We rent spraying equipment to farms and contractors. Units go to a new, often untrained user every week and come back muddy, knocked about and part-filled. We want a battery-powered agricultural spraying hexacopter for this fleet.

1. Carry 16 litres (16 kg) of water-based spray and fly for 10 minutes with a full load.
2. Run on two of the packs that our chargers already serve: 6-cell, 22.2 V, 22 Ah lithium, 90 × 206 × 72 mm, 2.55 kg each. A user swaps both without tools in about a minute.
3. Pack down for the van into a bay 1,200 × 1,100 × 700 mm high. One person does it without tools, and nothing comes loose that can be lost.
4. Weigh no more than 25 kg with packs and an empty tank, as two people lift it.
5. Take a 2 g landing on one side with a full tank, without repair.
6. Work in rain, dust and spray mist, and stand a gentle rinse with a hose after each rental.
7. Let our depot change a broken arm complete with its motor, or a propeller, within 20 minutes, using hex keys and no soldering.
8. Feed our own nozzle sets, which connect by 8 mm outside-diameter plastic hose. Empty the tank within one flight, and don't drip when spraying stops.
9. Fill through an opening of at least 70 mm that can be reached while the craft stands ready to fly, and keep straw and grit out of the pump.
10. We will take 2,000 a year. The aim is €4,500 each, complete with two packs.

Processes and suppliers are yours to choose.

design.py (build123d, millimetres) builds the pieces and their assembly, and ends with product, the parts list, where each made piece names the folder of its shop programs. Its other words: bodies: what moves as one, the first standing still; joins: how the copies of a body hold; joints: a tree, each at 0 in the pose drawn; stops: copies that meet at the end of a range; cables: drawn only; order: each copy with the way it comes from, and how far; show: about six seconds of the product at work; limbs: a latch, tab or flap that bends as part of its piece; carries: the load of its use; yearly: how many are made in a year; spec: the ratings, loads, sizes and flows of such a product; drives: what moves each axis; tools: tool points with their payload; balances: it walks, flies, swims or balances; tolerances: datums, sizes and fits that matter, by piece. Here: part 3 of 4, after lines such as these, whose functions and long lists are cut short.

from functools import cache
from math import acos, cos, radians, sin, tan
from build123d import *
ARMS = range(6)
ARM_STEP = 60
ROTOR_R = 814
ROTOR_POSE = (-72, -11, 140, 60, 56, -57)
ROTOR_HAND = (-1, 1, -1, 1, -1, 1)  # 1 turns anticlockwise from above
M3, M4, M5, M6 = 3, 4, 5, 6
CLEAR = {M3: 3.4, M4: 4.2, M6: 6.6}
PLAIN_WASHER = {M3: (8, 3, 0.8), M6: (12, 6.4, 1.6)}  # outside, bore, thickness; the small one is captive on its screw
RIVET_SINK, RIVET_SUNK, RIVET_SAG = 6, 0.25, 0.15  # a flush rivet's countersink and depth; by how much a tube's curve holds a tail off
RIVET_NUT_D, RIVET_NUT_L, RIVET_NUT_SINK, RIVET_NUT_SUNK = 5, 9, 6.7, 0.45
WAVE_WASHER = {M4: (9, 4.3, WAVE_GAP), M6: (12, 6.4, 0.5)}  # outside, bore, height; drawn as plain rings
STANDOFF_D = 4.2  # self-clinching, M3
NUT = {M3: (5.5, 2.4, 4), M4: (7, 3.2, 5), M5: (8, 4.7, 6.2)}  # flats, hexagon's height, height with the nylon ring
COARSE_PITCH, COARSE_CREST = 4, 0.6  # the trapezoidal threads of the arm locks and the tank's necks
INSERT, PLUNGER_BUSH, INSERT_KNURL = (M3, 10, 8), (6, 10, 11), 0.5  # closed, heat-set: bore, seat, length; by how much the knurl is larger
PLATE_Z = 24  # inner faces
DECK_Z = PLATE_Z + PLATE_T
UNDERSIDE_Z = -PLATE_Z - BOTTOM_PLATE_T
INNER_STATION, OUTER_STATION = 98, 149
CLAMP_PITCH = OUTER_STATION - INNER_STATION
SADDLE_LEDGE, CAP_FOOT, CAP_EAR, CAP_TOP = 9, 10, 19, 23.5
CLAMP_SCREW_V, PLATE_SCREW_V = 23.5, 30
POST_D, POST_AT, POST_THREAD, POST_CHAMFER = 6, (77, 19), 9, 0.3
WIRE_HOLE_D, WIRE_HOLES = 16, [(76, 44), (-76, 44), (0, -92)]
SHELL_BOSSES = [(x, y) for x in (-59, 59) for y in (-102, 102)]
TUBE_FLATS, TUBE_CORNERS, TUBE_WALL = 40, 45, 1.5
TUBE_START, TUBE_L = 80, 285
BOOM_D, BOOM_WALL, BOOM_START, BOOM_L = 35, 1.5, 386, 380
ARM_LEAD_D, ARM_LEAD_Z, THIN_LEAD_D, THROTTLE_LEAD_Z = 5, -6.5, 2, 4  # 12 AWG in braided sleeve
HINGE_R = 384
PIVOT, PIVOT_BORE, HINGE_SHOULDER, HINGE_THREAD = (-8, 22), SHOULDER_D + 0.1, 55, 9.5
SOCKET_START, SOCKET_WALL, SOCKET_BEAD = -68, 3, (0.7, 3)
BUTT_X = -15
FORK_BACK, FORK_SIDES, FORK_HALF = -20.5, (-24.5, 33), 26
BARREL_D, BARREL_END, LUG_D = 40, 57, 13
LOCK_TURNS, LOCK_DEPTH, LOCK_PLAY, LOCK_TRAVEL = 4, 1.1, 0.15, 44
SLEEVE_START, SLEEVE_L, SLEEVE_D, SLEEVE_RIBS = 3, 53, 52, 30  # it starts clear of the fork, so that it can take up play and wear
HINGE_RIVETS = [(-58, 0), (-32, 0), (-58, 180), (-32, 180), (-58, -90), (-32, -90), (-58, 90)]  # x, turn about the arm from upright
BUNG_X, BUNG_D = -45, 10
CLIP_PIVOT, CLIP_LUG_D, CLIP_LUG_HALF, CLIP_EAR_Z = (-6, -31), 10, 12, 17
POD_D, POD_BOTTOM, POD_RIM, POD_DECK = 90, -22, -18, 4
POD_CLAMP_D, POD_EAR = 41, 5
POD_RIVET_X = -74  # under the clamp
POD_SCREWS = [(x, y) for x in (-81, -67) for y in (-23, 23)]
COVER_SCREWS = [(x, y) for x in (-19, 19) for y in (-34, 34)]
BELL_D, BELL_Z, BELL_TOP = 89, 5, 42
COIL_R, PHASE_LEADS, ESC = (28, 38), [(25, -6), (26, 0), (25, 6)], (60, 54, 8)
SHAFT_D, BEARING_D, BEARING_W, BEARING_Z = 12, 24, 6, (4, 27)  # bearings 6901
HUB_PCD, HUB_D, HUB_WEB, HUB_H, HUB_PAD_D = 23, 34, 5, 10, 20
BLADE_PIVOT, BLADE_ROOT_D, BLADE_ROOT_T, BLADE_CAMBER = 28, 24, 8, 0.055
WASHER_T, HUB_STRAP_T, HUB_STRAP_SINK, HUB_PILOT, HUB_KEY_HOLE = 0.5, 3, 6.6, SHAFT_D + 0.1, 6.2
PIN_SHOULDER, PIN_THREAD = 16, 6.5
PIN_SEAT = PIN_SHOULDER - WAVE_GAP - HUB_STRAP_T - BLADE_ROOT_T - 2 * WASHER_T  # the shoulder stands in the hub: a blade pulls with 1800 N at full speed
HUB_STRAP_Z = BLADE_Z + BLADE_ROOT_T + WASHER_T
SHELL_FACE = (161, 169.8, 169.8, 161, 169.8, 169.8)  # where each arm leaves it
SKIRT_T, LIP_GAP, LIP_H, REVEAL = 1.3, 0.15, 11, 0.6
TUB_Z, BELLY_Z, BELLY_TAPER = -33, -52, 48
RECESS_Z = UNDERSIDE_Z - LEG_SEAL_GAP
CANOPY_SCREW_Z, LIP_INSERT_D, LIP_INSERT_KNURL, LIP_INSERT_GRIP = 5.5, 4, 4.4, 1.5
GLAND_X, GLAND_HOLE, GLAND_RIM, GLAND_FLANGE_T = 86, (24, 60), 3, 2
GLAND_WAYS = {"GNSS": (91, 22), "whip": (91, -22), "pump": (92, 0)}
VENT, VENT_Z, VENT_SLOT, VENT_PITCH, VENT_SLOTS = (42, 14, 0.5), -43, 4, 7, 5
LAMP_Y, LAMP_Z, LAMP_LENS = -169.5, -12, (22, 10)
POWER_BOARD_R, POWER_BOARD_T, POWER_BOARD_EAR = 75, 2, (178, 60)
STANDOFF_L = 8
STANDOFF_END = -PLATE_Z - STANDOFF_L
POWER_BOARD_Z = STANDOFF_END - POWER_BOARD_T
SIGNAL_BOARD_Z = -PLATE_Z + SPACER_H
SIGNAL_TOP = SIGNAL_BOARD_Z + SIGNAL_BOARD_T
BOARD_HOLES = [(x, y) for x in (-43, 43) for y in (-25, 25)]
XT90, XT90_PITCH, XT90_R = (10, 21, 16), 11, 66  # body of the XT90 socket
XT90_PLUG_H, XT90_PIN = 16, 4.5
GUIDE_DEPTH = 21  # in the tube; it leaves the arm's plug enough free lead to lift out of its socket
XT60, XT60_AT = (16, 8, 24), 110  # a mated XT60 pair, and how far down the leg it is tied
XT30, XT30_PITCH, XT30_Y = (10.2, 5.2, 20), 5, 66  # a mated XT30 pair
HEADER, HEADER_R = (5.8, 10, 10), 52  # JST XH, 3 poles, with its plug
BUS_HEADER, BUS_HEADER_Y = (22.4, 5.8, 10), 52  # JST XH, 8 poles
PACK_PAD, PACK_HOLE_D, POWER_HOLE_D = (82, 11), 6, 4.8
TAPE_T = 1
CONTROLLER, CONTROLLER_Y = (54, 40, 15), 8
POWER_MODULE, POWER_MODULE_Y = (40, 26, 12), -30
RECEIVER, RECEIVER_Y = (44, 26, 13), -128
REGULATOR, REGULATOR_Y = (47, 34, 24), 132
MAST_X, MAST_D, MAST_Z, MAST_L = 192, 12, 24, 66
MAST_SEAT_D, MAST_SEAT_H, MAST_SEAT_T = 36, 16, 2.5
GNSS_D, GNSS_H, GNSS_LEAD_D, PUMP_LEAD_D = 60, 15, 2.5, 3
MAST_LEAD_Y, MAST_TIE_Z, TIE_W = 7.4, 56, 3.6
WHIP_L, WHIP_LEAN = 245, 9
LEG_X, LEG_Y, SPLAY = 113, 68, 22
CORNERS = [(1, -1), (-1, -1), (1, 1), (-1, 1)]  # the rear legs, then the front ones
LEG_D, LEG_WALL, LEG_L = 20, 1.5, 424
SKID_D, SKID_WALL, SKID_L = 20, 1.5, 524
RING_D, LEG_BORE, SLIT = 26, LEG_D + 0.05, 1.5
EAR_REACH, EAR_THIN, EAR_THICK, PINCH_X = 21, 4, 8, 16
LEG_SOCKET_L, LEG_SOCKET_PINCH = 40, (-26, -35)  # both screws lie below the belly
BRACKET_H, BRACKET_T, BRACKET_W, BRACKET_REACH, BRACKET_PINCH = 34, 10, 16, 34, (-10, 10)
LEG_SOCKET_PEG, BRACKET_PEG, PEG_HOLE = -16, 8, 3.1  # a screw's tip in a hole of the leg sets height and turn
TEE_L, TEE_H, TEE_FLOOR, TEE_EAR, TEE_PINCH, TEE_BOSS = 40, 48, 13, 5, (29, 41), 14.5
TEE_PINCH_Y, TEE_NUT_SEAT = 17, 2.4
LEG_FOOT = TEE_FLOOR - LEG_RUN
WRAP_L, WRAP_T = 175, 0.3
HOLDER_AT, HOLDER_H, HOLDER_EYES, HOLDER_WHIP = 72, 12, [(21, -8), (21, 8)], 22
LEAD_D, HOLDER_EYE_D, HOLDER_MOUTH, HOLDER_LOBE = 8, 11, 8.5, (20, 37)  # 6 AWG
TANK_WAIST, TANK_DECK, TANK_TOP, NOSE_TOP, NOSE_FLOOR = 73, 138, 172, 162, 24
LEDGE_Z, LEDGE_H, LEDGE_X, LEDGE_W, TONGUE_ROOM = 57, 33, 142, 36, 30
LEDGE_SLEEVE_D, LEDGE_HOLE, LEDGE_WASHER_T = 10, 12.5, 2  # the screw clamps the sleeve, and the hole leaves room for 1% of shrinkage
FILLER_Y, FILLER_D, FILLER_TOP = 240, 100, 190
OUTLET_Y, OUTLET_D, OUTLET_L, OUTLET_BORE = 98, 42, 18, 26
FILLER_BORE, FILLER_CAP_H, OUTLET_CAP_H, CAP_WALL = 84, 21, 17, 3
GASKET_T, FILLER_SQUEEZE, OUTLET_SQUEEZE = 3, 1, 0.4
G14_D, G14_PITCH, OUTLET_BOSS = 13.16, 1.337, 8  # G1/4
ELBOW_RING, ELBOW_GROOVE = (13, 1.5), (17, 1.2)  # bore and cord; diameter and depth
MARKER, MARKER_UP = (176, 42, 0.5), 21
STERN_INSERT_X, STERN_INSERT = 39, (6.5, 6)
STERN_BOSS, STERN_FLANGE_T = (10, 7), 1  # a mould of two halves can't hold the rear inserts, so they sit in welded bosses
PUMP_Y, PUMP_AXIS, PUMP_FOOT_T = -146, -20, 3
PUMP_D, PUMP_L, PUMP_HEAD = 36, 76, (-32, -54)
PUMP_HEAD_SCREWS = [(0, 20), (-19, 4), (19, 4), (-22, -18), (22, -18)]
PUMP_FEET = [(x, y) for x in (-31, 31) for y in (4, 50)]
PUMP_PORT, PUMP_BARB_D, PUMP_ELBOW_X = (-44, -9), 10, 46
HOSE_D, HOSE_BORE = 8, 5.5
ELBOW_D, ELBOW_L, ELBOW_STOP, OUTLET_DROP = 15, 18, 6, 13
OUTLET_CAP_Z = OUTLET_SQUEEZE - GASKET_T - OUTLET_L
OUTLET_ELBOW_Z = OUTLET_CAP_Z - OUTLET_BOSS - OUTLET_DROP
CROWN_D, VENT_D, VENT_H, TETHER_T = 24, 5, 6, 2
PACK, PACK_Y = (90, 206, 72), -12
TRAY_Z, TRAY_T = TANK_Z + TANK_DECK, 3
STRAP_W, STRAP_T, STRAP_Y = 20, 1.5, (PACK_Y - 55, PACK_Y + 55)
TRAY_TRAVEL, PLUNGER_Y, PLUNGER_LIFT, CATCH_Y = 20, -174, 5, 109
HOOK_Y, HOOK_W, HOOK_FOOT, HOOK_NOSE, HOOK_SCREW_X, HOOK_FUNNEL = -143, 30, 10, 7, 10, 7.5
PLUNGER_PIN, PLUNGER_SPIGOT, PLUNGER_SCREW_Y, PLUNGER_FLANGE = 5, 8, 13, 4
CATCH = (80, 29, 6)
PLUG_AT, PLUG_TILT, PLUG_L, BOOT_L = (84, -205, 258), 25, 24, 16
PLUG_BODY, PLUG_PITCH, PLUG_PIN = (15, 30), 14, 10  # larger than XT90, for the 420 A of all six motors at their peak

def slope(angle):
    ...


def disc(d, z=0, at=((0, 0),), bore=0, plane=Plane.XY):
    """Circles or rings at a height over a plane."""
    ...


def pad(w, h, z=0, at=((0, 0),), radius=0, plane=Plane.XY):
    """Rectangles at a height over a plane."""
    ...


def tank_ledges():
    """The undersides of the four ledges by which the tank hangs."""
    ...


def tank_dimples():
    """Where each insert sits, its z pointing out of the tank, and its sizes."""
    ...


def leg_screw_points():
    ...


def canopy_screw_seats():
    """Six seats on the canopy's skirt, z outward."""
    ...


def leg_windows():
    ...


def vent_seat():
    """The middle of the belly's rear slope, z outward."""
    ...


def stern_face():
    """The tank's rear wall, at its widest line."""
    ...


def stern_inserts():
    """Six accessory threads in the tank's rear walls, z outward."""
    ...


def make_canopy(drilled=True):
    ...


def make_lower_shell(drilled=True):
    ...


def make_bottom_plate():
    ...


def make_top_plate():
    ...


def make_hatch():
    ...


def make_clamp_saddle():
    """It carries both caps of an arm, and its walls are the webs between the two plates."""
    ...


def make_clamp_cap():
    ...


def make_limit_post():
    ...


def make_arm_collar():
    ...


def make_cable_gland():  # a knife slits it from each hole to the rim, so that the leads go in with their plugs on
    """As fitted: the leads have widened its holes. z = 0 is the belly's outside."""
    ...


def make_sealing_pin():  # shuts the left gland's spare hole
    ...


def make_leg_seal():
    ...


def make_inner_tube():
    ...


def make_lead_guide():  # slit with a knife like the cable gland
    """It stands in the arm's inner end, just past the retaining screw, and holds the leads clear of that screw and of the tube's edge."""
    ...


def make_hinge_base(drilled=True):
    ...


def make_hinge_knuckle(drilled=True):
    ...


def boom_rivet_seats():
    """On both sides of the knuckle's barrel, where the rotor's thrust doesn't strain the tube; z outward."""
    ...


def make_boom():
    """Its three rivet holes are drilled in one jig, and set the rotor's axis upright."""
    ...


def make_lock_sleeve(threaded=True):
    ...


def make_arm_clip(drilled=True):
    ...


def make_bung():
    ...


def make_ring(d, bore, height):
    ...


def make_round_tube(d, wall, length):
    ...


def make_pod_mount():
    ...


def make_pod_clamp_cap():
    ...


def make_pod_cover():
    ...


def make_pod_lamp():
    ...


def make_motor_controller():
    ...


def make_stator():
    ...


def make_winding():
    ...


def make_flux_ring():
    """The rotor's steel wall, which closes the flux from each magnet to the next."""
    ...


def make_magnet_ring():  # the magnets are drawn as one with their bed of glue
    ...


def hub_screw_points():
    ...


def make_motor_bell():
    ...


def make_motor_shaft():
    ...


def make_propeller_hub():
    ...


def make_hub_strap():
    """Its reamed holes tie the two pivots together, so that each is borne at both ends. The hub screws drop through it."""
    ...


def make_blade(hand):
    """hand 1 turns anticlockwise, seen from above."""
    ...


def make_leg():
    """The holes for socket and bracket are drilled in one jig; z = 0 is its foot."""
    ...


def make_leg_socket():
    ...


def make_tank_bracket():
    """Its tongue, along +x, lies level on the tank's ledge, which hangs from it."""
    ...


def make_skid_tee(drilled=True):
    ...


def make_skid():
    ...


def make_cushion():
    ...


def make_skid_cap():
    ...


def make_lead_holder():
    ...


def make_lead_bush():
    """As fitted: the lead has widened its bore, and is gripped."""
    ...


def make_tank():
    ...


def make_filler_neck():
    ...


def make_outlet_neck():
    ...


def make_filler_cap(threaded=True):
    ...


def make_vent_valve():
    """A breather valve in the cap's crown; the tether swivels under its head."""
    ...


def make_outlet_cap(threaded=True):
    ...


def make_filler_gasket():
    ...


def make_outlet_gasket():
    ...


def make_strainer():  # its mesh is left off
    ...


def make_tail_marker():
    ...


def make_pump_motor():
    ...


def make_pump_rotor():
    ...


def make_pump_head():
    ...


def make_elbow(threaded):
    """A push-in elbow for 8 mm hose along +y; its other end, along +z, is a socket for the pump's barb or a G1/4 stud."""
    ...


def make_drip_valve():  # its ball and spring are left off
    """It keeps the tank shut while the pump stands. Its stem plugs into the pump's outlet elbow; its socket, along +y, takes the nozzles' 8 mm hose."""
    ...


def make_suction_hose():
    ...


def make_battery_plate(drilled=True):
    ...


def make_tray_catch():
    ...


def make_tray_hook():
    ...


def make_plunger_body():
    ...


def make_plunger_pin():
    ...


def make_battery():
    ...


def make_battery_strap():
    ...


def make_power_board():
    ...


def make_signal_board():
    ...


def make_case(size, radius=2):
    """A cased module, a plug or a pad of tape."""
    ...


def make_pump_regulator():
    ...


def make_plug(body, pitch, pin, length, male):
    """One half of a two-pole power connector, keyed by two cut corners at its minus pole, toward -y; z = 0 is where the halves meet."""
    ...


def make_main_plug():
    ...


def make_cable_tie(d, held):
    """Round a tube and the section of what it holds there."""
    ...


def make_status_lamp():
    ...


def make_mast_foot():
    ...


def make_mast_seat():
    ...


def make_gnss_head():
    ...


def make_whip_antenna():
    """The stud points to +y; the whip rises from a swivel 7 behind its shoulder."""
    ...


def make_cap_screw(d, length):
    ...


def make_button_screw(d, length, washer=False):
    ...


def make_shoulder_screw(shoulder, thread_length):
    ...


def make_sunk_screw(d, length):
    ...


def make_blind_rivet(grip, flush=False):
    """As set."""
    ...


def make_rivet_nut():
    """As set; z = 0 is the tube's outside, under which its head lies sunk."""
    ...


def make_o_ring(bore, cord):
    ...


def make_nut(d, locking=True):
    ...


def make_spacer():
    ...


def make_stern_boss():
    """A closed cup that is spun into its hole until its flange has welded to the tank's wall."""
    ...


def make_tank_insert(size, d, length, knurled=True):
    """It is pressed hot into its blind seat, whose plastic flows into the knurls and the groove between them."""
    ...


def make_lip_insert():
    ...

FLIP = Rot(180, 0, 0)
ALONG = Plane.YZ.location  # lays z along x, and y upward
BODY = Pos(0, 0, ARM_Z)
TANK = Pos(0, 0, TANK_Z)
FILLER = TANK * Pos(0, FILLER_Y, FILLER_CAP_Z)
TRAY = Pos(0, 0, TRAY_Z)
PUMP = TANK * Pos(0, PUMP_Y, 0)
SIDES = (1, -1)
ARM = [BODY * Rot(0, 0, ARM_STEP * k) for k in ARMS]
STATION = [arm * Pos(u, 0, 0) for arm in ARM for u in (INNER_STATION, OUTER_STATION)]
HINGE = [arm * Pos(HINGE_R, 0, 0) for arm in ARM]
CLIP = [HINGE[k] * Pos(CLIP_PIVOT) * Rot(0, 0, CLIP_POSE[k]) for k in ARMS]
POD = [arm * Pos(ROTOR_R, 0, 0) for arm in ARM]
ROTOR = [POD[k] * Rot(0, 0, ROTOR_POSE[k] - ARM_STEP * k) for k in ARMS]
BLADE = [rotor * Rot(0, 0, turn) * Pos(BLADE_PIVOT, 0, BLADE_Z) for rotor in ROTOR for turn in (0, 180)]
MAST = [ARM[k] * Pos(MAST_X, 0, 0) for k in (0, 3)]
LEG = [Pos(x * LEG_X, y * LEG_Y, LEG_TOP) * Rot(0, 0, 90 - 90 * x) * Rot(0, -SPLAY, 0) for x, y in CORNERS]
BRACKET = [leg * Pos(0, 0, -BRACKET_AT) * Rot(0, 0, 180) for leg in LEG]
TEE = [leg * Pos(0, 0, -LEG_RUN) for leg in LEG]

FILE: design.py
SKID = [tee * Pos(0, side * LEG_Y, 0) for tee, side in zip(TEE, SIDES)]
SKID_END = [Pos(SKID[x < 0].position) * Rot(-90 * y, 0, 0) * Pos(0, 0, SKID_L / 2) for x, y in CORNERS]
HOLDER = [leg * Pos(0, 0, -HOLDER_AT) * Rot(90 - 90 * side, 0, 0) for leg, side in zip(LEG, SIDES)]
WHIP = [Pos((holder * Pos(0, -HOLDER_WHIP, 0)).position) * Rot(0, side * WHIP_LEAN, 0) for holder, side in zip(HOLDER, SIDES)]
PLUG = [Pos(side * PLUG_AT[0], *PLUG_AT[1:]) * Rot(0, side * (90 + PLUG_TILT), 0) * Rot(0, 0, -90 * side) for side in SIDES]
PLUNGER = TRAY * Pos(0, PLUNGER_Y, TRAY_T)
POWER_TOP = POWER_BOARD_Z + POWER_BOARD_T
SOCKET_TOP = POWER_TOP + XT90[2]
GNSS_Z = MAST_Z + MAST_L + MAST_SEAT_T + TAPE_T
DRIP_VALVE = PUMP * Pos(PUMP_ELBOW_X, PUMP_PORT[0] + ELBOW_L, PUMP_PORT[1])
HINGE_FACES = [hinge * Pos(PIVOT) * side * Pos(0, 0, FORK_HALF) for hinge in HINGE for side in (Pos(), FLIP)]
PUMP_PLUG_Y = -(LEG_D + XT60[1]) / 2
PUMP_PLUG = LEG[2] * Pos(0, PUMP_PLUG_Y, -XT60_AT - XT60[2] / 2)
LAMP = BODY * Pos(0, LAMP_Y, LAMP_Z) * Rot(90, 0, 0)

if __name__ == "__main__":
    saddle, cap, post, collar, gland, spacer = make_clamp_saddle(), make_clamp_cap(), make_limit_post(), make_arm_collar(), make_cable_gland(), make_spacer()
    inner_tube, hinge_base, knuckle, sleeve, clip, bung = make_inner_tube(), make_hinge_base(), make_hinge_knuckle(), make_lock_sleeve(), make_arm_clip(), make_bung()
    boom, leg_tube, mast, lead_guide, leg_seal = make_boom(), make_leg(), make_round_tube(MAST_D, 1, MAST_L), make_lead_guide(), make_leg_seal()
    hinge_bolt, hinge_washer = make_shoulder_screw(HINGE_SHOULDER, HINGE_THREAD), make_ring(*PLAIN_WASHER[M6])
    boom_rivet, pod_rivet = (make_blind_rivet((d - BOOM_D) / 2 + BOOM_WALL + RIVET_SAG, flush) for d, flush in ((BARREL_D, True), (POD_CLAMP_D, False)))
    mount, pod_cap, pod_cover, pod_lamp, esc = make_pod_mount(), make_pod_clamp_cap(), make_pod_cover(), make_pod_lamp(), make_motor_controller()
    stator, winding, magnets, flux_ring, bell, shaft = make_stator(), make_winding(), make_magnet_ring(), make_flux_ring(), make_motor_bell(), make_motor_shaft()
    inner_ring, outer_ring = make_round_tube(15.8, 1.9, BEARING_W), make_round_tube(BEARING_D, 4.05, BEARING_W)
    hub, hub_strap, blade_bolt, blade_washer = make_propeller_hub(), make_hub_strap(), make_shoulder_screw(PIN_SHOULDER, PIN_THREAD), make_round_tube(18, 5.9, WASHER_T)
    blade = {hand: make_blade(hand) for hand in SIDES}
    leg_socket, bracket, tee, skid, cushion, skid_cap = make_leg_socket(), make_tank_bracket(), make_skid_tee(), make_skid(), make_cushion(), make_skid_cap()
    wrap, holder, lead_bush, whip = make_round_tube(LEG_D + 2 * WRAP_T, WRAP_T, WRAP_L), make_lead_holder(), make_lead_bush(), make_whip_antenna()
    mast_foot, mast_seat, gnss, gnss_tape = make_mast_foot(), make_mast_seat(), make_gnss_head(), make_round_tube(MAST_SEAT_D - 2, 12, TAPE_T)
    motor_socket, motor_plug = make_plug(XT90, XT90_PITCH, XT90_PIN, XT90[2], False), make_plug(XT90, XT90_PITCH, XT90_PIN, XT90_PLUG_H, True)
    pack_socket, pack_plug = make_plug(PLUG_BODY, PLUG_PITCH, PLUG_PIN, PLUG_L, False), make_main_plug()
    outlet, header, battery, strap, elbow = make_case(XT30, 1), make_case(HEADER, 0.6), make_battery(), make_battery_strap(), make_elbow(False)
    ledge_sleeve, ledge_washer = (make_round_tube(d, (d - CLEAR[M6]) / 2, length) for d, length in ((LEDGE_SLEEVE_D, LEDGE_H), (22, LEDGE_WASHER_T)))
    insert = make_tank_insert(*INSERT)
    stern_boss, stern_insert, sunk_screw = make_stern_boss(), make_tank_insert(M3, *STERN_INSERT, knurled=False), make_sunk_screw(M3, 12)
    lock_nut = {size: make_nut(size) for size in NUT}
    plain_nut, lip_insert, rivet, rivet_nut = make_nut(M3, False), make_lip_insert(), make_blind_rivet(SOCKET_WALL + TUBE_WALL), make_rivet_nut()
    standoff = make_round_tube(STANDOFF_D, (STANDOFF_D - M3) / 2, STANDOFF_L)
    wave_washer = {size: make_ring(*sizes) for size, sizes in WAVE_WASHER.items()}
    mast_tie = make_cable_tie(MAST_D, disc(GNSS_LEAD_D + 0.2, 0, [(0, MAST_LEAD_Y)]))
    screw, button = make_cap_screw, make_button_screw

    assembly = Compound(children=[
        BODY * Pos(0, 0, UNDERSIDE_Z) * make_bottom_plate(),  # Bottom plate-1
        BODY * Pos(0, 0, PLATE_Z) * make_top_plate(),  # Top plate-1
        BODY * Pos(0, 0, PLATE_Z) * make_hatch(),  # Hatch-1
        BODY * make_canopy(),  # Canopy-1
        BODY * make_lower_shell(),  # Lower shell-1
        *[arm * Pos(INNER_STATION + CLAMP_PITCH / 2, 0, 0) * ALONG * saddle for arm in ARM],  # Clamp saddle
        *[place * ALONG * cap for place in STATION + [foot * FLIP for foot in MAST]],  # Clamp cap
        *[place * Pos(0, side * CLAMP_SCREW_V, CAP_EAR) * screw(M3, 16) for place in STATION + [foot * FLIP for foot in MAST] for side in SIDES],  # Clamp screw
        *[place * Pos(0, side * PLATE_SCREW_V, DECK_Z) * button(M3, 8) for place in STATION for side in SIDES],  # Top plate screw
        *[place * FLIP * Pos(0, side * PLATE_SCREW_V, -UNDERSIDE_Z) * button(M3, 8) for place in STATION for side in SIDES],  # Bottom plate screw
        *[arm * Pos(INNER_STATION, 0, CAP_TOP) * screw(M3, 6) for arm in ARM],  # Retaining screw
        *[arm * Pos(POST_AT) * post for arm in ARM],  # Limit post
        *[arm * Pos(*POST_AT, UNDERSIDE_Z) * FLIP * button(M3, 8) for arm in ARM],  # Post screw
        *[arm * Pos(*POST_AT, DECK_Z) * screw(M3, 10) for arm in ARM],  # Hatch screw
        *[BODY * Pos(x, y, -PLATE_Z) * FLIP * standoff for x, y in BOARD_HOLES + SHELL_BOSSES],  # Standoff
        *[BODY * Pos(x, y, STANDOFF_END - PLAIN_WASHER[M3][2]) * FLIP * button(M3, 8, True) for x, y in SHELL_BOSSES],  # Shell screw
        *[BODY * seat.location * button(M3, 8) for seat in canopy_screw_seats()],  # Canopy screw
        *[BODY * seat.offset(-SKIRT_T).location * lip_insert for seat in canopy_screw_seats()],  # Lip insert
        *[ARM[k] * Pos(0, 0, BELLY_Z) * gland for k in (0, 3)],  # Cable gland
        ARM[3] * Pos(*GLAND_WAYS["pump"], BELLY_Z - GLAND_FLANGE_T) * make_sealing_pin(),  # Sealing pin-1
        *[BODY * Pos(x, y, RECESS_Z) * leg_seal for x, y in leg_windows()],  # Leg seal
        BODY * vent_seat().location * make_case(VENT, 4),  # Breather patch-1
        *[ARM[k] * Pos(SHELL_FACE[k], 0, 0) * ALONG * collar for k in ARMS],  # Arm collar

        BODY * Pos(0, 0, POWER_BOARD_Z) * make_power_board(),  # Power board-1
        BODY * Pos(0, 0, SIGNAL_BOARD_Z) * make_signal_board(),  # Signal board-1
        *[BODY * Pos(x, y, -PLATE_Z) * spacer for x, y in BOARD_HOLES],  # Board spacer
        *[BODY * Pos(x, y, SIGNAL_TOP) * screw(M3, 12) for x, y in BOARD_HOLES],  # Signal board screw
        *[BODY * Pos(x, y, POWER_BOARD_Z) * FLIP * button(M3, 5) for x, y in BOARD_HOLES],  # Power board screw
        *[arm * Pos(XT90_R, 0, SOCKET_TOP) * motor_socket for arm in ARM],  # Arm socket
        *[arm * Pos(XT90_R, 0, SOCKET_TOP) * motor_plug for arm in ARM],  # Arm plug
        *[BODY * Pos(0, side * XT30_Y, POWER_TOP) * outlet for side in SIDES],  # Auxiliary connector
        *[arm * Pos(HEADER_R, 0, SIGNAL_TOP) * header for arm in ARM],  # Signal connector
        BODY * Pos(0, BUS_HEADER_Y, SIGNAL_TOP) * make_case(BUS_HEADER, 0.6),  # Bus connector-1
        BODY * Pos(0, CONTROLLER_Y, SIGNAL_TOP) * make_case((*CONTROLLER[:2], TAPE_T)),  # Controller tape-1
        BODY * Pos(0, CONTROLLER_Y, SIGNAL_TOP + TAPE_T) * make_case(CONTROLLER),  # Flight controller-1
        BODY * Pos(0, POWER_MODULE_Y, SIGNAL_TOP) * make_case(POWER_MODULE),  # Power module-1
        BODY * Pos(0, RECEIVER_Y, -PLATE_Z) * make_case(RECEIVER),  # Radio receiver-1
        BODY * Pos(0, REGULATOR_Y, PLATE_Z) * FLIP * make_pump_regulator(),  # Pump regulator-1
        LAMP * make_status_lamp(),  # Status lamp-1
        *[place * ALONG * mast_foot for place in MAST],  # Mast foot
        *[place * Pos(0, 0, MAST_Z) * mast for place in MAST],  # Mast
        *[place * Pos(0, 0, MAST_Z + MAST_L) * mast_seat for place in MAST],  # Mast head
        *[place * Pos(0, 0, GNSS_Z - TAPE_T) * gnss_tape for place in MAST],  # GNSS tape
        *[place * Pos(0, 0, GNSS_Z) * gnss for place in MAST],  # GNSS antenna
        *[BODY * Pos(side * MAST_X, 0, MAST_TIE_Z) * mast_tie for side in SIDES],  # Mast tie
        *[place * whip for place in WHIP],  # Whip antenna
        PUMP_PLUG * make_case(XT60, 1),  # Pump connector-1

        LEG[2] * Pos(0, 0, -XT60_AT) * make_cable_tie(LEG_D, pad(*XT60[:2], 0, [(0, PUMP_PLUG_Y)], 1)),  # Leg tie-1

        *[arm * Pos(TUBE_START, 0, 0) * inner_tube for arm in ARM],  # Inner arm tube
        *[arm * Pos(TUBE_START + GUIDE_DEPTH, 0, 0) * ALONG * lead_guide for arm in ARM],  # Lead guide
        *[place * hinge_base for place in HINGE],  # Hinge base
        *[place * Rot(turn, 0, 0) * Pos(x, 0, TUBE_FLATS / 2 + SOCKET_WALL) * rivet for place in HINGE for x, turn in HINGE_RIVETS],  # Hinge rivet
        *[place * Pos(BUNG_X, 0, TUBE_FLATS / 2 + SOCKET_WALL) * bung for place in HINGE],  # Bung
        *[place * knuckle for place in HINGE],  # Hinge knuckle
        *[place * hinge_washer for place in HINGE_FACES],  # Hinge washer
        *[place * Pos(0, 0, PLAIN_WASHER[M6][2]) * hinge_bolt for place in HINGE_FACES[::2]],  # Hinge bolt
        *[place * Pos(0, 0, PLAIN_WASHER[M6][2]) * lock_nut[M5] for place in HINGE_FACES[1::2]],  # Hinge nut
        *[place * Pos(SLEEVE_START, 0, 0) * ALONG * sleeve for place in HINGE],  # Lock sleeve
        *[place * clip for place in CLIP],  # Arm clip
        *[place * Pos(*CLIP_PIVOT, -CLIP_LUG_HALF) * wave_washer[M4] for place in HINGE],  # Clip wave washer
        *[place * Pos(*CLIP_PIVOT, CLIP_EAR_Z) * screw(M4, 40) for place in HINGE],  # Clip screw
        *[place * Pos(*CLIP_PIVOT, -CLIP_EAR_Z) * FLIP * lock_nut[M4] for place in HINGE],  # Clip nut
        *[arm * Pos(BOOM_START, 0, 0) * boom for arm in ARM],  # Outer arm tube
        *[place * seat * boom_rivet for place in HINGE for seat in boom_rivet_seats()],  # Knuckle rivet
        *[place * FLIP * Pos(POD_RIVET_X, 0, POD_CLAMP_D / 2) * pod_rivet for place in POD],  # Pod rivet

        *[place * mount for place in POD],  # Pod mount
        *[place * pod_cap for place in POD],  # Pod clamp
        *[place * Pos(x, y, POD_EAR) * screw(M3, 12) for place in POD for x, y in POD_SCREWS],  # Pod screw
        *[place * pod_cover for place in POD],  # Pod heat sink
        *[place * Pos(x, y, POD_BOTTOM + 2) * FLIP * button(M3, 8) for place in POD for x, y in COVER_SCREWS],  # Heat sink screw
        *[place * pod_lamp for place in POD],  # Pod lamp
        *[place * esc for place in POD],  # Speed controller
        *[place * stator for place in POD],  # Motor stator
        *[place * winding for place in POD],  # Motor winding
        *[place * Pos(0, 0, z) * outer_ring for place in POD for z in BEARING_Z],  # Bearing outer ring
        *[place * Pos(0, 0, z) * inner_ring for place in ROTOR for z in BEARING_Z],  # Bearing inner ring
        *[place * shaft for place in ROTOR],  # Motor shaft
        *[place * magnets for place in ROTOR],  # Motor rotor magnets
        *[place * flux_ring for place in ROTOR],  # Motor flux ring
        *[place * bell for place in ROTOR],  # Motor bell
        *[place * Pos(0, 0, BELL_TOP) * hub for place in ROTOR],  # Hub
        *[place * Pos(x, y, BELL_TOP + HUB_WEB) * screw(M3, 10) for place in ROTOR for x, y in hub_screw_points()],  # Hub screw
        *[place * Pos(0, 0, HUB_STRAP_Z) * hub_strap for place in ROTOR],  # Hub top plate
        *[place * Pos(0, 0, z) * blade_washer for place in BLADE for z in (-WASHER_T, BLADE_ROOT_T)],  # Friction washer
        *[place * Pos(0, 0, BLADE_ROOT_T + WASHER_T + HUB_STRAP_T) * wave_washer[M6] for place in BLADE],  # Blade wave washer
        *[place * Pos(0, 0, PIN_SHOULDER - PIN_SEAT - WASHER_T) * blade_bolt for place in BLADE],  # Pivot screw
        *[place * Pos(0, 0, BLADE_ROOT_T / 2) * blade[-1] for i, place in enumerate(BLADE) if ROTOR_HAND[i // 2] < 0],  # Propeller blade CW
        *[place * Pos(0, 0, BLADE_ROOT_T / 2) * blade[1] for i, place in enumerate(BLADE) if ROTOR_HAND[i // 2] > 0],  # Propeller blade CCW

        *[place * leg_socket for place in LEG],  # Leg socket
        *[BODY * Pos(x, y, -PLATE_Z) * screw(M3, 10) for x, y in leg_screw_points()],  # Leg socket screw
        *[place * Pos(0, 0, LEG_FOOT) * leg_tube for place in LEG],  # Landing leg
        *[place * Pos(0, 0, TEE_H + 1) * wrap for place in TEE[:2]],  # Rear leg wrap
        *[place * Pos(0, 0, TEE_H + 1) * wrap for place in TEE[2:]],  # Front leg wrap
        *[place * bracket for place in BRACKET],  # Tank bracket
        *[place * holder for place in HOLDER],  # Lead holder
        *[place * Pos(eye) * lead_bush for place in HOLDER for eye in HOLDER_EYES],  # Lead bush
        *[place * Pos(-PINCH_X, -EAR_THIN, z) * Rot(90, 0, 0) * screw(M3, 10)
          for places, heights in ((LEG, LEG_SOCKET_PINCH), (BRACKET, BRACKET_PINCH), (HOLDER, [0])) for place in places for z in heights],  # Pinch screw
        *[place * Pos(0, -RING_D / 2, z) * Rot(90, 0, 0) * button(M3, 5) for places, z in ((LEG, LEG_SOCKET_PEG), (BRACKET, BRACKET_PEG)) for place in places],  # Locating screw
        *[place * tee for place in TEE],  # Skid tee
        *[place * Pos(TEE_EAR, TEE_PINCH_Y, z) * ALONG * screw(M3, 10) for place in TEE for z in TEE_PINCH],  # Tee screw
        *[place * Pos(-TEE_NUT_SEAT - NUT[M3][1], TEE_PINCH_Y, z) * ALONG * plain_nut for place in TEE for z in TEE_PINCH],  # Tee nut
        *[place * Pos(TEE_BOSS, 0, 0) * ALONG * screw(M3, 20) for place in TEE],  # Skid screw
        *[place * skid for place in SKID],  # Skid
        *[place * Pos(SKID_D / 2, 0, 0) * ALONG * rivet_nut for place in TEE],  # Skid rivet nut
        *[place * FLIP * cushion for place in SKID_END[:2]],  # Rear cushion
        *[place * FLIP * cushion for place in SKID_END[2:]],  # Front cushion
        *[place * skid_cap for place in SKID_END],  # Skid cap

        TANK * make_tank(),  # Tank-1
        TANK * Pos(0, FILLER_Y, NOSE_TOP) * make_filler_neck(),  # Filler neck-1
        TANK * Pos(0, OUTLET_Y, 0) * FLIP * make_outlet_neck(),  # Outlet neck-1
        *[TANK * place * insert for place, size in tank_dimples() if size == INSERT],  # Tank insert
        TRAY * Pos(0, PLUNGER_Y, 0) * make_tank_insert(*PLUNGER_BUSH),  # Plunger bush-1
        *[TANK * place * stern_boss for place in stern_inserts()],  # Stern boss
        *[TANK * place * Pos(0, 0, STERN_FLANGE_T) * stern_insert for place in stern_inserts()],  # Stern insert
        *[TANK * place * ledge_sleeve for place in tank_ledges()],  # Tank sleeve
        *[TANK * place * FLIP * ledge_washer for place in tank_ledges()],  # Tank washer
        *[TANK * place * FLIP * Pos(0, 0, LEDGE_WASHER_T) * screw(M6, 45) for place in tank_ledges()],  # Tank screw
        TANK * stern_face().location * Pos(0, MARKER_UP, 0) * make_tail_marker(),  # Tail marker-1
        TANK * Pos(0, FILLER_Y, FILLER_TOP) * make_strainer(),  # Strainer-1
        FILLER * Pos(0, 0, -GASKET_T) * make_filler_gasket(),  # Filler gasket-1
        FILLER * make_filler_cap(),  # Filler cap-1
        FILLER * Pos(0, 0, CAP_WALL + VENT_H) * make_vent_valve(),  # Vent valve-1
        TANK * Pos(0, OUTLET_Y, OUTLET_CAP_Z) * make_outlet_gasket(),  # Outlet gasket-1
        TANK * Pos(0, OUTLET_Y, OUTLET_CAP_Z) * FLIP * make_outlet_cap(),  # Outlet cap-1
        TANK * Pos(0, OUTLET_Y, OUTLET_ELBOW_Z) * Rot(0, 0, 180) * make_elbow(True),  # Outlet elbow-1
        TANK * Pos(0, OUTLET_Y, OUTLET_CAP_Z - OUTLET_BOSS - ELBOW_GROOVE[1] / 2) * make_o_ring(*ELBOW_RING),  # Elbow O-ring-1
        TANK * make_suction_hose(),  # Suction hose-1
        *[PUMP * Pos(side * PUMP_ELBOW_X, *PUMP_PORT) * Rot(0, -90 * side, 0) * elbow for side in SIDES],  # Pump elbow
        DRIP_VALVE * make_drip_valve(),  # Anti-drip valve-1
        PUMP * make_pump_motor(),  # Pump motor-1
        PUMP * Pos(0, 0, PUMP_AXIS) * make_pump_rotor(),  # Pump shaft-1
        PUMP * make_pump_head(),  # Pump head-1
        *[PUMP * Pos(x, PUMP_HEAD[1], z) * Rot(90, 0, 0) * button(M3, 16) for x, z in PUMP_HEAD_SCREWS],  # Pump head screw
        *[PUMP * Pos(x, y, -PUMP_FOOT_T) * FLIP * screw(M3, 8) for x, y in PUMP_FEET],  # Pump screw

        TRAY * make_battery_plate(),  # Tray plate-1
        TRAY * Pos(0, CATCH_Y, 0) * make_tray_catch(),  # Tray keeper-1
        TRAY * Pos(0, CATCH_Y, CATCH[2]) * screw(M3, 12),  # Keeper screw-1
        TRAY * Pos(0, HOOK_Y, 0) * make_tray_hook(),  # Tray hook-1
        *[TRAY * Pos(side * HOOK_SCREW_X, HOOK_Y, CATCH[2]) * sunk_screw for side in SIDES],  # Hook screw
        PLUNGER * make_plunger_body(),  # Plunger body-1
        PLUNGER * make_plunger_pin(),  # Plunger pin-1
        PLUNGER * Pos(0, PLUNGER_SCREW_Y, -TRAY_T) * FLIP * sunk_screw,  # Plunger screw-1
        PLUNGER * Pos(0, PLUNGER_SCREW_Y, PLUNGER_FLANGE) * lock_nut[M3],  # Plunger nut-1
        *[TRAY * Pos(side * PACK[0] / 2, PACK_Y, TRAY_T) * battery for side in SIDES],  # Battery
        *[TRAY * Pos(0, y, TRAY_T) * strap for y in STRAP_Y],  # Strap
        *[place * pack_socket for place in PLUG],  # Pack socket
        *[place * pack_plug for place in PLUG],  # Main plug
    ])


# ================================================================ Product
UP, DOWN, AHEAD, ASTERN = [0, 0, 1], [0, 0, -1], [0, 1, 0], [0, -1, 0]


def spot(place, *point):
    return [round(v, 3) for v in (place * Pos(*point)).position]


def way(place, *direction):
    return [round(v, 5) for v in (place * Pos(*direction)).position - place.position]


def one(name, k):
    return f"{name}-{k + 1}"


def some(name, count, k=0):
    """The k-th lot of so many copies."""
    return [one(name, count * k + i) for i in range(count)]


def blade_of(k, i):
    return one("Propeller blade CCW" if ROTOR_HAND[k] > 0 else "Propeller blade CW", k // 2 * 2 + i)


def made(folder, material, finish, **more):
    return {"folder": folder, "material": material, "finish": finish, **more}


def bought(name, material, finish, grams, **more):
    return {"bought": name, "material": material, "finish": finish, "grams": grams, **more}


def stainless(name):
    return {"bought": name, "material": "stainless steel 304", "finish": "stainless steel"}


def thread(male, d, pitch, start, end):
    return {"male": male, "d": d, "pitch": pitch, "from": list(start), "to": list(end)}


def put(copies, toward=None, travel=30, **more):
    return {"put": [copies] if isinstance(copies, str) else copies, **({"from": toward, "travel": travel} if toward else {}), **more}


def cable(d, finish, *corners):
    """A lead through (body, point, radius) corners; no bend is tighter than three diameters."""
    points = [Vector(p) for _, p, _ in corners]
    runs = [b - a for a, b in zip(points, points[1:])]
    through = [(corners[0][0], points[0], runs[0])]
    for (body, _, radius), p, before, after in zip(corners[1:], points[1:], runs, runs[1:]):
        reach = max(max(radius, 3.2 * d) * slope(before.get_angle(after) / 2), 2)
        through += [(body, p - before.normalized() * reach, before), (body, p + after.normalized() * reach, after)]
    through.append((corners[-1][0], points[-1], runs[-1]))
    return {"d": d, "finish": finish, "through": [[body, [round(v, 2) for v in p], [round(v, 4) for v in t.normalized()]] for body, p, t in through]}


def on(body, place, *points, radius=0):
    return [(body, spot(place, *p), radius) for p in points]


def arm_lead(k, d, finish, v, *start):
    """From the boards through guide and arm to its speed controller; the wave in the inner tube is the slack for the fold."""
    slack = [(112, start[-1][1]), (148, 13), (182, -13), (216, 13), (250, -13), (284, 13), (312, 0), (HINGE_R + BUTT_X - 6, 0)]
    return cable(d, finish, *on("frame", ARM[k], *((x, v, z) for x, z in (*start, *slack))),
                 *on(f"arm {k + 1}", ARM[k], (BOOM_START, v, 0), (BOOM_START + 60, v, ARM_LEAD_Z), (ROTOR_R - ESC[0] / 2, v, ARM_LEAD_Z)))


def main_lead(i, pole):
    """From the power board through gland and holder, in a loop to the pack's plug."""
    side, (x, y) = SIDES[i], PACK_PAD
    eye = HOLDER_EYES[pole < 0]
    return cable(LEAD_D, POLES_FINISH[pole],
                 *on("frame", BODY, (side * x, pole * y, POWER_BOARD_Z), (side * x, pole * y, -80), (side * (150 + 10 * pole), 12 + 8 * pole, -80)),
                 *on("frame", HOLDER[i], (*eye, side * (54 + 6 * pole)), (*eye, -side * 30)),
                 *on("frame", Pos(), (side * (203 - 5 * pole), -120 - 4 * pole, 285), radius=70),
                 *on("frame", PLUG[i], (0, -pole * PLUG_PITCH / 2, PLUG_L + 80 - 6 * pole), (0, -pole * PLUG_PITCH / 2, PLUG_L + BOOT_L), radius=48 - 4 * pole))


def pack_lead(i, pole):
    side, back = SIDES[i], PACK_Y - PACK[1] / 2
    x = side * (28 + 4 * pole)
    return cable(LEAD_D, POLES_FINISH[pole], *on("tray", TRAY, (x, back, 34), (x, back - 60, 34 + 2 * pole)),
                 *on("frame", PLUG[i], (0, -pole * PLUG_PITCH / 2, -PLUG_L - 22), (0, -pole * PLUG_PITCH / 2, -PLUG_L)))


def through_belly(side, lane, z, hole):
    """From above the bottom plate, through its hole and the belly, out of a gland."""
    (x, y), (u, v) = WIRE_HOLES[0], GLAND_WAYS[hole]
    return [(side * (x + lane), y + lane, -8), (side * (x + lane), y + lane, z), (side * u, v, z), (side * u, v, -66)]


ALU, PROFILE, NYLON, BLACK = "aluminium 6061-T6", "aluminium 6063-T6", "PA6-GF30", "black anodised"
BLUE, RED = "#1457c8", "#d8203c"
POLES_FINISH = {-1: "red rubber", 1: "black rubber"}
X8 = "X8 rotor unit: 8120 brushless outrunner motor 100 KV 44.4 V 3100 W, 6901 ball bearings, sensorless 80 A FOC controller, lamp, 35 mm tube clamp"
PUMP_UNIT = "diaphragm pump 12 V 25 W 3.5 L/min with suppressed motor"
MAIN_CONNECTOR = "anti-spark connector 200 A, 450 A for 10 s, with two 10 mm contacts"
PLUNGER_UNIT = "spring index plunger 5 mm with flange"
WELD_BOSS = "HDPE spin-weld boss 10 with a closed M3 insert"
POD_FIXED = ("Pod mount", "Pod clamp", "Pod heat sink", "Pod lamp", "Speed controller", "Motor stator", "Motor winding")
POD_TURNING = ("Motor shaft", "Motor rotor magnets", "Motor flux ring", "Motor bell")
LOCK_TURN = 360 * LOCK_TRAVEL / COARSE_PITCH
FILLER_TURN, TETHER_Z = 360 * 5, CAP_WALL + VENT_H + TETHER_T / 2
CONTROLLER_Z = SIGNAL_TOP + TAPE_T + CONTROLLER[2] / 2
CONTROLLER_SIDE, CONTROLLER_FRONT = CONTROLLER[0] / 2, CONTROLLER_Y + CONTROLLER[1] / 2
REGULATOR_BACK, RECEIVER_FRONT = REGULATOR_Y - REGULATOR[1] / 2, RECEIVER_Y + RECEIVER[1] / 2

pieces = {
    "Bottom plate": made("bottom_plate", ALU, BLACK),
    "Top plate": made("top_plate", ALU, BLACK),
    "Hatch": made("hatch", "phenolic laminate", "black plastic"),
    "Canopy": made("canopy", "ABS", BLUE + " paint"),
    "Lower shell": made("lower_shell", "ABS", BLUE + " paint"),
    "Clamp saddle": made("clamp_saddle", ALU, BLACK),
    "Clamp cap": made("clamp_cap", ALU, BLACK),
    "Limit post": made("limit_post", ALU, "aluminium"),
    "Arm collar": made("arm_collar", "rubber EPDM", "black rubber"),
    "Cable gland": made("cable_gland", "rubber EPDM", "black rubber"),
    "Lead guide": made("lead_guide", "rubber EPDM", "black rubber"),
    "Leg seal": made("leg_seal", "foam", "black rubber"),  # closed-cell EPDM sponge
    "Power board": made("power_board", "FR4", "black"),
    "Signal board": made("signal_board", "FR4", "black"),
    "Mast foot": made("mast_foot", ALU, BLACK),
    "Mast head": made("mast_head", ALU, BLACK),
    "Inner arm tube": made("inner_arm_tube", ALU, BLACK),
    "Hinge base": made("hinge_base", NYLON, "black plastic"),
    "Hinge knuckle": made("hinge_knuckle", NYLON, "black plastic"),
    "Lock sleeve": made("lock_sleeve", NYLON, "black plastic"),
    "Arm clip": made("arm_clip", NYLON, "black plastic"),
    "Hub": made("hub", ALU, BLACK),
    "Hub top plate": made("hub_top_plate", ALU, BLACK),
    "Leg socket": made("leg_socket", PROFILE, BLACK),
    "Tank bracket": made("tank_bracket", PROFILE, BLACK),
    "Lead holder": made("lead_holder", ALU, BLACK),
    "Skid tee": made("skid_tee", NYLON, "black plastic"),
    "Skid": made("skid", ALU, BLACK),
    "Rear cushion": made("cushion", "foam", RED + " plastic"),
    "Front cushion": made("cushion", "foam", BLUE + " plastic"),
    "Skid cap": made("skid_cap", "rubber EPDM", "black rubber"),
    "Tank": made("tank", "HDPE", "#eef0ec plastic"),
    "Filler neck": made("filler_neck", "HDPE", "black plastic"),
    "Outlet neck": made("outlet_neck", "HDPE", "#eef0ec plastic"),
    "Filler cap": made("filler_cap", "PP", "black plastic"),
    "Outlet cap": made("outlet_cap", "PP", "white plastic", threads=[thread(False, G14_D, G14_PITCH, (0, 0, 0), (0, 0, OUTLET_BOSS))]),
    "Filler gasket": made("filler_gasket", "foam", "black rubber"),  # closed-cell EPDM sponge
    "Outlet gasket": made("outlet_gasket", "silicone", "white rubber"),
    "Tail marker": made("tail_marker", "PVC", "#f01a50 plastic"),
    "Tray plate": made("tray_plate", "phenolic laminate", "black plastic"),
    "Tray keeper": made("tray_keeper", PROFILE, BLACK),
    "Tray hook": made("tray_hook", PROFILE, BLACK),

    "Outer arm tube": bought("roll-wrapped carbon fibre tube 35 x 32 x 380, cut and drilled", "carbon fibre", "#202124 plastic", 93),
    "Landing leg": bought("roll-wrapped carbon fibre tube 20 x 17 x 424, cut and drilled", "carbon fibre", "#202124 plastic", 57),
    "Mast": bought("roll-wrapped carbon fibre tube 12 x 10 x 66", "carbon fibre", "#202124 plastic", 4),
    "Rear leg wrap": bought("heat-shrink sleeve 20 x 175, red", "PVC", RED + " plastic", 3),
    "Front leg wrap": bought("heat-shrink sleeve 20 x 175, blue", "PVC", BLUE + " plastic", 3),
    "Pod mount": bought(X8, ALU, BLACK, 147, threads=[thread(False, M3, 0.5, (x, y, 0), (x, y, -8)) for x, y in POD_SCREWS]
                        + [thread(False, M3, 0.5, (x, y, POD_RIM), (x, y, POD_RIM + 8)) for x, y in COVER_SCREWS]),
    "Pod clamp": bought(X8, ALU, BLACK, 20),
    "Pod heat sink": bought(X8, ALU, BLACK, 55),
    "Pod lamp": bought(X8, "PC", "clear", 6),
    "Speed controller": bought(X8, "FR4", "dark grey plastic", 150),
    "Motor stator": bought(X8, "electrical steel M270-35A", "steel", 290),
    "Motor winding": bought(X8, "copper", "copper", 150),
    "Bearing outer ring": bought(X8, "bearing steel 100Cr6", "steel", 8),
    "Bearing inner ring": bought(X8, "bearing steel 100Cr6", "steel", 3),
    "Motor shaft": bought(X8, "stainless steel 420", "steel", 32),
    "Motor rotor magnets": bought(X8, "neodymium", "nickel", 70),
    "Motor flux ring": bought(X8, "mild steel S235", "black paint", 99),
    "Motor bell": bought(X8, ALU, BLACK, 66, threads=[thread(False, M3, 0.5, (x, y, BELL_TOP), (x, y, BELL_TOP - 7.5)) for x, y in hub_screw_points()]),
    "Propeller blade CW": bought("folding propeller blade 30 x 9 inch, clockwise", NYLON, "#303238 plastic", 65),
    "Propeller blade CCW": bought("folding propeller blade 30 x 9 inch, anticlockwise", NYLON, "#303238 plastic", 65),
    "Clip wave washer": bought("wave spring washer 4.3 x 9 x 0.2, free height 1.3, 60 N/mm", "stainless steel 304", "stainless steel", 0.1),
    "Friction washer": bought("PTFE washer 6.2 x 18 x 0.5", "PTFE", "white plastic", 0.2),
    "Pivot screw": bought("propeller shoulder screw 6 x 16, M5 x 6.5, hardened to 36 HRC, thread lock", "stainless steel 420", "stainless steel", 7,
                          threads=[thread(True, M5, 0.8, (0, 0, -PIN_SHOULDER), (0, 0, -PIN_SHOULDER - PIN_THREAD))]),
    "Hinge bolt": bought("shoulder screw 6 x 55, M5, ISO 7379", "stainless steel 304", "stainless steel", 16,
                         threads=[thread(True, M5, 0.8, (0, 0, -HINGE_SHOULDER), (0, 0, -HINGE_SHOULDER - HINGE_THREAD))]),
    "Shell screw": bought("button head screw M3 x 8 with a captive washer of 8", "stainless steel 304", "stainless steel", 0.9,
                          threads=[thread(True, M3, 0.5, (0, 0, -PLAIN_WASHER[M3][2]), (0, 0, -8))]),
    "Battery": bought("lithium polymer battery 6S 22.2 V 22 Ah 25C with balance lead", "lithium polymer", "#1c2238 plastic", 2550),
    "Strap": bought("hook-and-loop strap 20 mm", "fabric", "black fabric", 12),
    "Pack socket": bought(f"{MAIN_CONNECTOR}, female", "PA6", "yellow plastic", 26),
    "Main plug": bought(f"{MAIN_CONNECTOR}, male, with boot", "PA6", "yellow plastic", 27),
    "Pump connector": bought("XT60 connector pair 30 A", "PA6", "yellow plastic", 7),
    "Leg tie": bought("cable tie 3.6 x 150", "PA6", "black plastic", 0.6),
    "Mast tie": bought("cable tie 3.6 x 100", "PA6", "black plastic", 0.3),
    "Arm socket": bought("XT90 board connector 90 A, female", "PA6", "yellow plastic", 7),
    "Arm plug": bought("XT90 connector 90 A, male, right-angled", "PA6", "yellow plastic", 6),
    "Auxiliary connector": bought("XT30 connector pair 15 A", "PA6", "yellow plastic", 2),
    "Signal connector": bought("JST XH 3-pole header with plug", "PA6", "grey plastic", 0.6),
    "Bus connector": bought("JST XH 8-pole header with plug", "PA6", "grey plastic", 1.5),
    "Flight controller": bought("flight controller 5 V 2 W with gyros, accelerometers and barometer", "ABS", "dark grey plastic", 56),
    "Power module": bought("power module 11 to 60 V in, 5 V 3 A out, with voltage sensor", "ABS", "dark grey plastic", 28),
    "Radio receiver": bought("2.4 GHz radio receiver 5 V 1 W with two antenna leads", "ABS", "black plastic", 17),
    "Pump regulator": bought("pump regulator 15 to 60 V in, 12 V 6 A out, with empty-tank signal", "ABS", "black plastic", 72),
    "Status lamp": bought("status LED module 5 V 0.5 W", "PC", "clear", 8),
    "GNSS antenna": bought("GNSS receiver and compass 5 V 0.5 W", "ASA", "white plastic", 40),
    "Whip antenna": bought("2.4 GHz swivel whip antenna", "ABS", "black plastic", 22, threads=[thread(True, M6, 1, (0, 0, 0), (0, 8, 0))]),
    "Controller tape": bought("double-sided foam tape pad 54 x 40", "foam", "grey plastic", 1),
    "GNSS tape": bought("double-sided foam tape ring 34", "foam", "grey plastic", 0.5),
    "Sealing pin": bought("blanking pin for a gland hole of 3", "PA6", "black plastic", 0.1),
    "Breather patch": bought("self-adhesive waterproof vent membrane 42 x 14", "PET", "black plastic", 0.2),
    "Lead bush": bought("split sleeve grommet 7.5 in a hole of 11", "rubber EPDM", "black rubber", 0.9),
    "Bung": bought("blanking plug 10", "rubber EPDM", "black rubber", 0.6),
    "Board spacer": bought("nylon spacer 3.4 x 6", "PA6", "black plastic", 0.1),
    "Pump motor": bought(PUMP_UNIT, "PP", "black plastic", 230),
    "Pump shaft": bought(PUMP_UNIT, "stainless steel 420", "steel", 90),
    "Pump head": bought(PUMP_UNIT, "PP", "#26282c plastic", 55, threads=[thread(False, M3, 0.5, (x, PUMP_HEAD[1], z), (x, PUMP_HEAD[1] + 18, z)) for x, z in PUMP_HEAD_SCREWS]),
    "Pump elbow": bought("push-in elbow 10 mm to 8 mm", "acetal (POM)", "black plastic", 8),
    "Outlet elbow": bought("push-in swivel elbow 8 mm, G1/4", "acetal (POM)", "black plastic", 14, threads=[thread(True, G14_D, G14_PITCH, (0, 0, OUTLET_DROP), (0, 0, OUTLET_DROP + 8))]),
    "Anti-drip valve": bought("push-in check valve 8 mm with stem, opens at 0.3 bar", "acetal (POM)", "black plastic", 7),
    "Elbow O-ring": {"bought": "ORING 13x1.5", "material": "rubber EPDM", "finish": "black rubber"},
    "Suction hose": bought("polyurethane hose 8 x 5.5", "TPU", "clear", 9, tube=HOSE_D),
    "Strainer": bought("tank basket strainer 83, 50 mesh", "PP", "white plastic", 14),
    "Vent valve": bought("tank breather valve 5 mm", "silicone", "black rubber", 1),
    "Plunger body": bought(PLUNGER_UNIT, "stainless steel 304", "stainless steel", 16),
    "Plunger pin": bought(PLUNGER_UNIT, "stainless steel 304", "stainless steel", 12),
    "Plunger bush": bought("closed knurled heat-set bush 6 x 10 x 11, plain bore", "stainless steel 304", "stainless steel", 5),
    "Stern boss": bought(WELD_BOSS, "HDPE", "#eef0ec plastic", 0.5),
    "Stern insert": bought(WELD_BOSS, "brass C360", "nickel", 1.4, threads=[thread(False, M3, 0.5, (0, 0, 0), (0, 0, 1 - STERN_INSERT[1]))]),
    "Hinge rivet": bought("blind rivet 3.2 x 8, dome head, ISO 15977", "aluminium 5052-H32", "aluminium", 0.3, set=True),
    "Pod rivet": bought("blind rivet 3.2 x 8, dome head, ISO 15983", "stainless steel 304", "stainless steel", 0.6, set=True),
    "Knuckle rivet": bought("blind rivet 3.2 x 8, countersunk head", "stainless steel 304", "stainless steel", 0.5, set=True),
    "Skid rivet nut": bought("rivet nut M3 x 9, small countersunk head", "stainless steel 304", "stainless steel", 0.9, set=True,
                             threads=[thread(False, M3, 0.5, (0, 0, 5 - RIVET_NUT_L), (0, 0, -RIVET_NUT_L))]),
    "Lip insert": bought("flanged knurled press-in insert M3", "brass C360", "brass", 0.4, threads=[thread(False, M3, 0.5, (0, 0, 0), (0, 0, -LIP_INSERT_GRIP - 2))]),
    "Tank insert": bought("closed knurled heat-set insert M3", "brass C360", "nickel", 5, threads=[thread(False, M3, 0.5, (0, 0, 0), (0, 0, 1 - INSERT[2]))]),
    "Tank sleeve": bought("spacer sleeve 10 x 6.6 x 33", ALU, "aluminium", 4),
    "Tank washer": bought("large washer 6.6 x 22 x 2, DIN 440", "stainless steel 304", "blackened steel", 5.5),
    **{name: stainless(size) for size, names in {
        "ISO4762 M3x6": ("Retaining screw",), "ISO4762 M3x8": ("Pump screw",),
        "ISO4762 M3x10": ("Leg socket screw", "Hatch screw", "Hub screw", "Pinch screw", "Tee screw"),
        "ISO4762 M3x12": ("Pod screw", "Keeper screw", "Signal board screw"), "ISO4762 M3x16": ("Clamp screw",), "ISO4762 M3x20": ("Skid screw",),
        "ISO4762 M4x40": ("Clip screw",), "ISO4762 M6x45": ("Tank screw",), "ISO7089 M6": ("Hinge washer",),
        "ISO7380 M3x8": ("Top plate screw", "Bottom plate screw", "Post screw", "Canopy screw", "Heat sink screw"),
        "ISO7380 M3x5": ("Power board screw", "Locating screw"), "ISO7380 M3x16": ("Pump head screw",), "ISO10642 M3x12": ("Plunger screw", "Hook screw"),
        "ISO10511 M3": ("Plunger nut",), "ISO10511 M4": ("Clip nut",), "ISO7040 M5": ("Hinge nut",), "ISO4032 M3": ("Tee nut",),
        "STANDOFF M3x8": ("Standoff",), "DIN137 M6": ("Blade wave washer",),
    }.items() for name in names},
}

bodies = {"frame": [], "pump shaft": ["Pump shaft-1"], "filler cap": ["Filler cap-1", "Filler gasket-1", "Vent valve-1"], "plunger": ["Plunger pin-1"],
          "tray": ["Tray plate-1", "Plunger body-1", "Plunger screw-1", "Plunger nut-1", *some("Battery", 2), *some("Strap", 2)]}
joints = [
    {"name": "pump", "type": "hinge", "on": "frame", "moves": "pump shaft", "at": spot(PUMP, 0, 0, PUMP_AXIS), "axis": AHEAD},
    {"name": "filler cap", "type": "screw", "on": "frame", "moves": "filler cap", "at": spot(TANK, 0, FILLER_Y, FILLER_TOP), "axis": UP,
     "pitch": COARSE_PITCH, "range": [0, FILLER_TURN], "comes_out": True},
    {"name": "tray", "type": "slide", "on": "frame", "moves": "tray", "at": spot(TRAY, 0, 0, 0), "axis": ASTERN, "range": [0, TRAY_TRAVEL],
     "after": {"plunger": PLUNGER_LIFT}, "lifts_off": True},  # keeper and hook hold it down for the first 7 mm, and it lifts off from there to its stop
    {"name": "plunger", "type": "slide", "on": "tray", "moves": "plunger", "at": spot(PLUNGER, 0, 0, 0), "axis": UP, "range": [0, PLUNGER_LIFT]},  # its own spring returns it
]
stops = [{"joint": "tray", "at": at, "between": ["Tray plate-1", "Tray hook-1"]} for at in (0, TRAY_TRAVEL)]
stops += [{"joint": "plunger", "at": at, "between": ["Plunger pin-1", "Plunger body-1"]} for at in (0, PLUNGER_LIFT)]
drives = [{"joint": "pump", "by": ["Pump motor-1", "Pump shaft-1"], "rated": 0.06, "peak": 0.15, "speed": 18000}]
joins = [
    *[[c, "Lower shell-1", "press"] for c in some("Lip insert", 6)],
    *[[c, "Power board-1", "solder"] for c in some("Arm socket", 6) + some("Auxiliary connector", 2)],
    *[[c, "Signal board-1", "solder"] for c in some("Signal connector", 6) + ["Bus connector-1"]],
    *[[c, "Bottom plate-1", "press"] for c in some("Standoff", 8)],
    *[[c, "Tank-1", "press"] for c in some("Tank insert", 13) + ["Plunger bush-1"]],
    *[[c, "Tank-1", "weld"] for c in some("Stern boss", 6) + ["Filler neck-1", "Outlet neck-1"]],
    *[[c, "Lower shell-1", "glue"] for c in some("Leg seal", 4) + ["Breather patch-1"]],
    ["Sealing pin-1", "Cable gland-2", "press"], ["Anti-drip valve-1", "Pump elbow-1", "press"],
    ["Filler gasket-1", "Filler cap-1", "snap"], ["Outlet gasket-1", "Outlet cap-1", "snap"],
    ["Leg tie-1", "Landing leg-3", "tie"], ["Leg tie-1", "Pump connector-1", "tie"],
    ["Controller tape-1", "Signal board-1", "glue"], ["Flight controller-1", "Controller tape-1", "glue"], ["Power module-1", "Signal board-1", "glue"],
    ["Radio receiver-1", "Bottom plate-1", "glue"], ["Pump regulator-1", "Top plate-1", "glue"], ["Status lamp-1", "Lower shell-1", "glue"],
    ["Tail marker-1", "Tank-1", "glue"], ["Strainer-1", "Filler neck-1", "rests"], ["Vent valve-1", "Filler cap-1", "snap"],
    ["Suction hose-1", "Pump elbow-2", "press"], ["Suction hose-1", "Outlet elbow-1", "press"],
]
for i in range(2):
    joins += [[one("Mast", i), one("Mast foot", i), "glue"], [one("Mast head", i), one("Mast", i), "glue"], [one("GNSS tape", i), one("Mast head", i), "glue"],
              [one("GNSS antenna", i), one("GNSS tape", i), "glue"], [one("Mast tie", i), one("Mast", i), "tie"],
              [one("Lead holder", i), one("Landing leg", i), "clamp"], [one("Pump elbow", i), "Pump head-1", "press"], [one("Main plug", i), one("Pack socket", i), "press"],
              [one("Cable gland", i), "Lower shell-1", "press"],
              *[[one("Strap", i), c, "tie"] for c in ("Battery-1", "Battery-2")]]
for i in range(4):
    leg, end, skid_tube = one("Landing leg", i), "Rear" if i < 2 else "Front", one("Skid", i % 2)
    joins += [[one(name, i), leg, "clamp"] for name in ("Leg socket", "Tank bracket", "Skid tee")]
    joins += [[one(f"{end} leg wrap", i % 2), leg, "press"], [one(f"{end} cushion", i % 2), skid_tube, "press"], [one("Skid cap", i), skid_tube, "press"]]
    joins.append([one("Skid rivet nut", i), skid_tube, "stake"])


def stowed(k):
    """Both blades lie back along the arm."""
    return {f"rotor {k + 1}": (90 + ARM_STEP * k - ROTOR_POSE[k]) % 360, f"blade {k + 1}a": 90, f"blade {k + 1}b": -90}
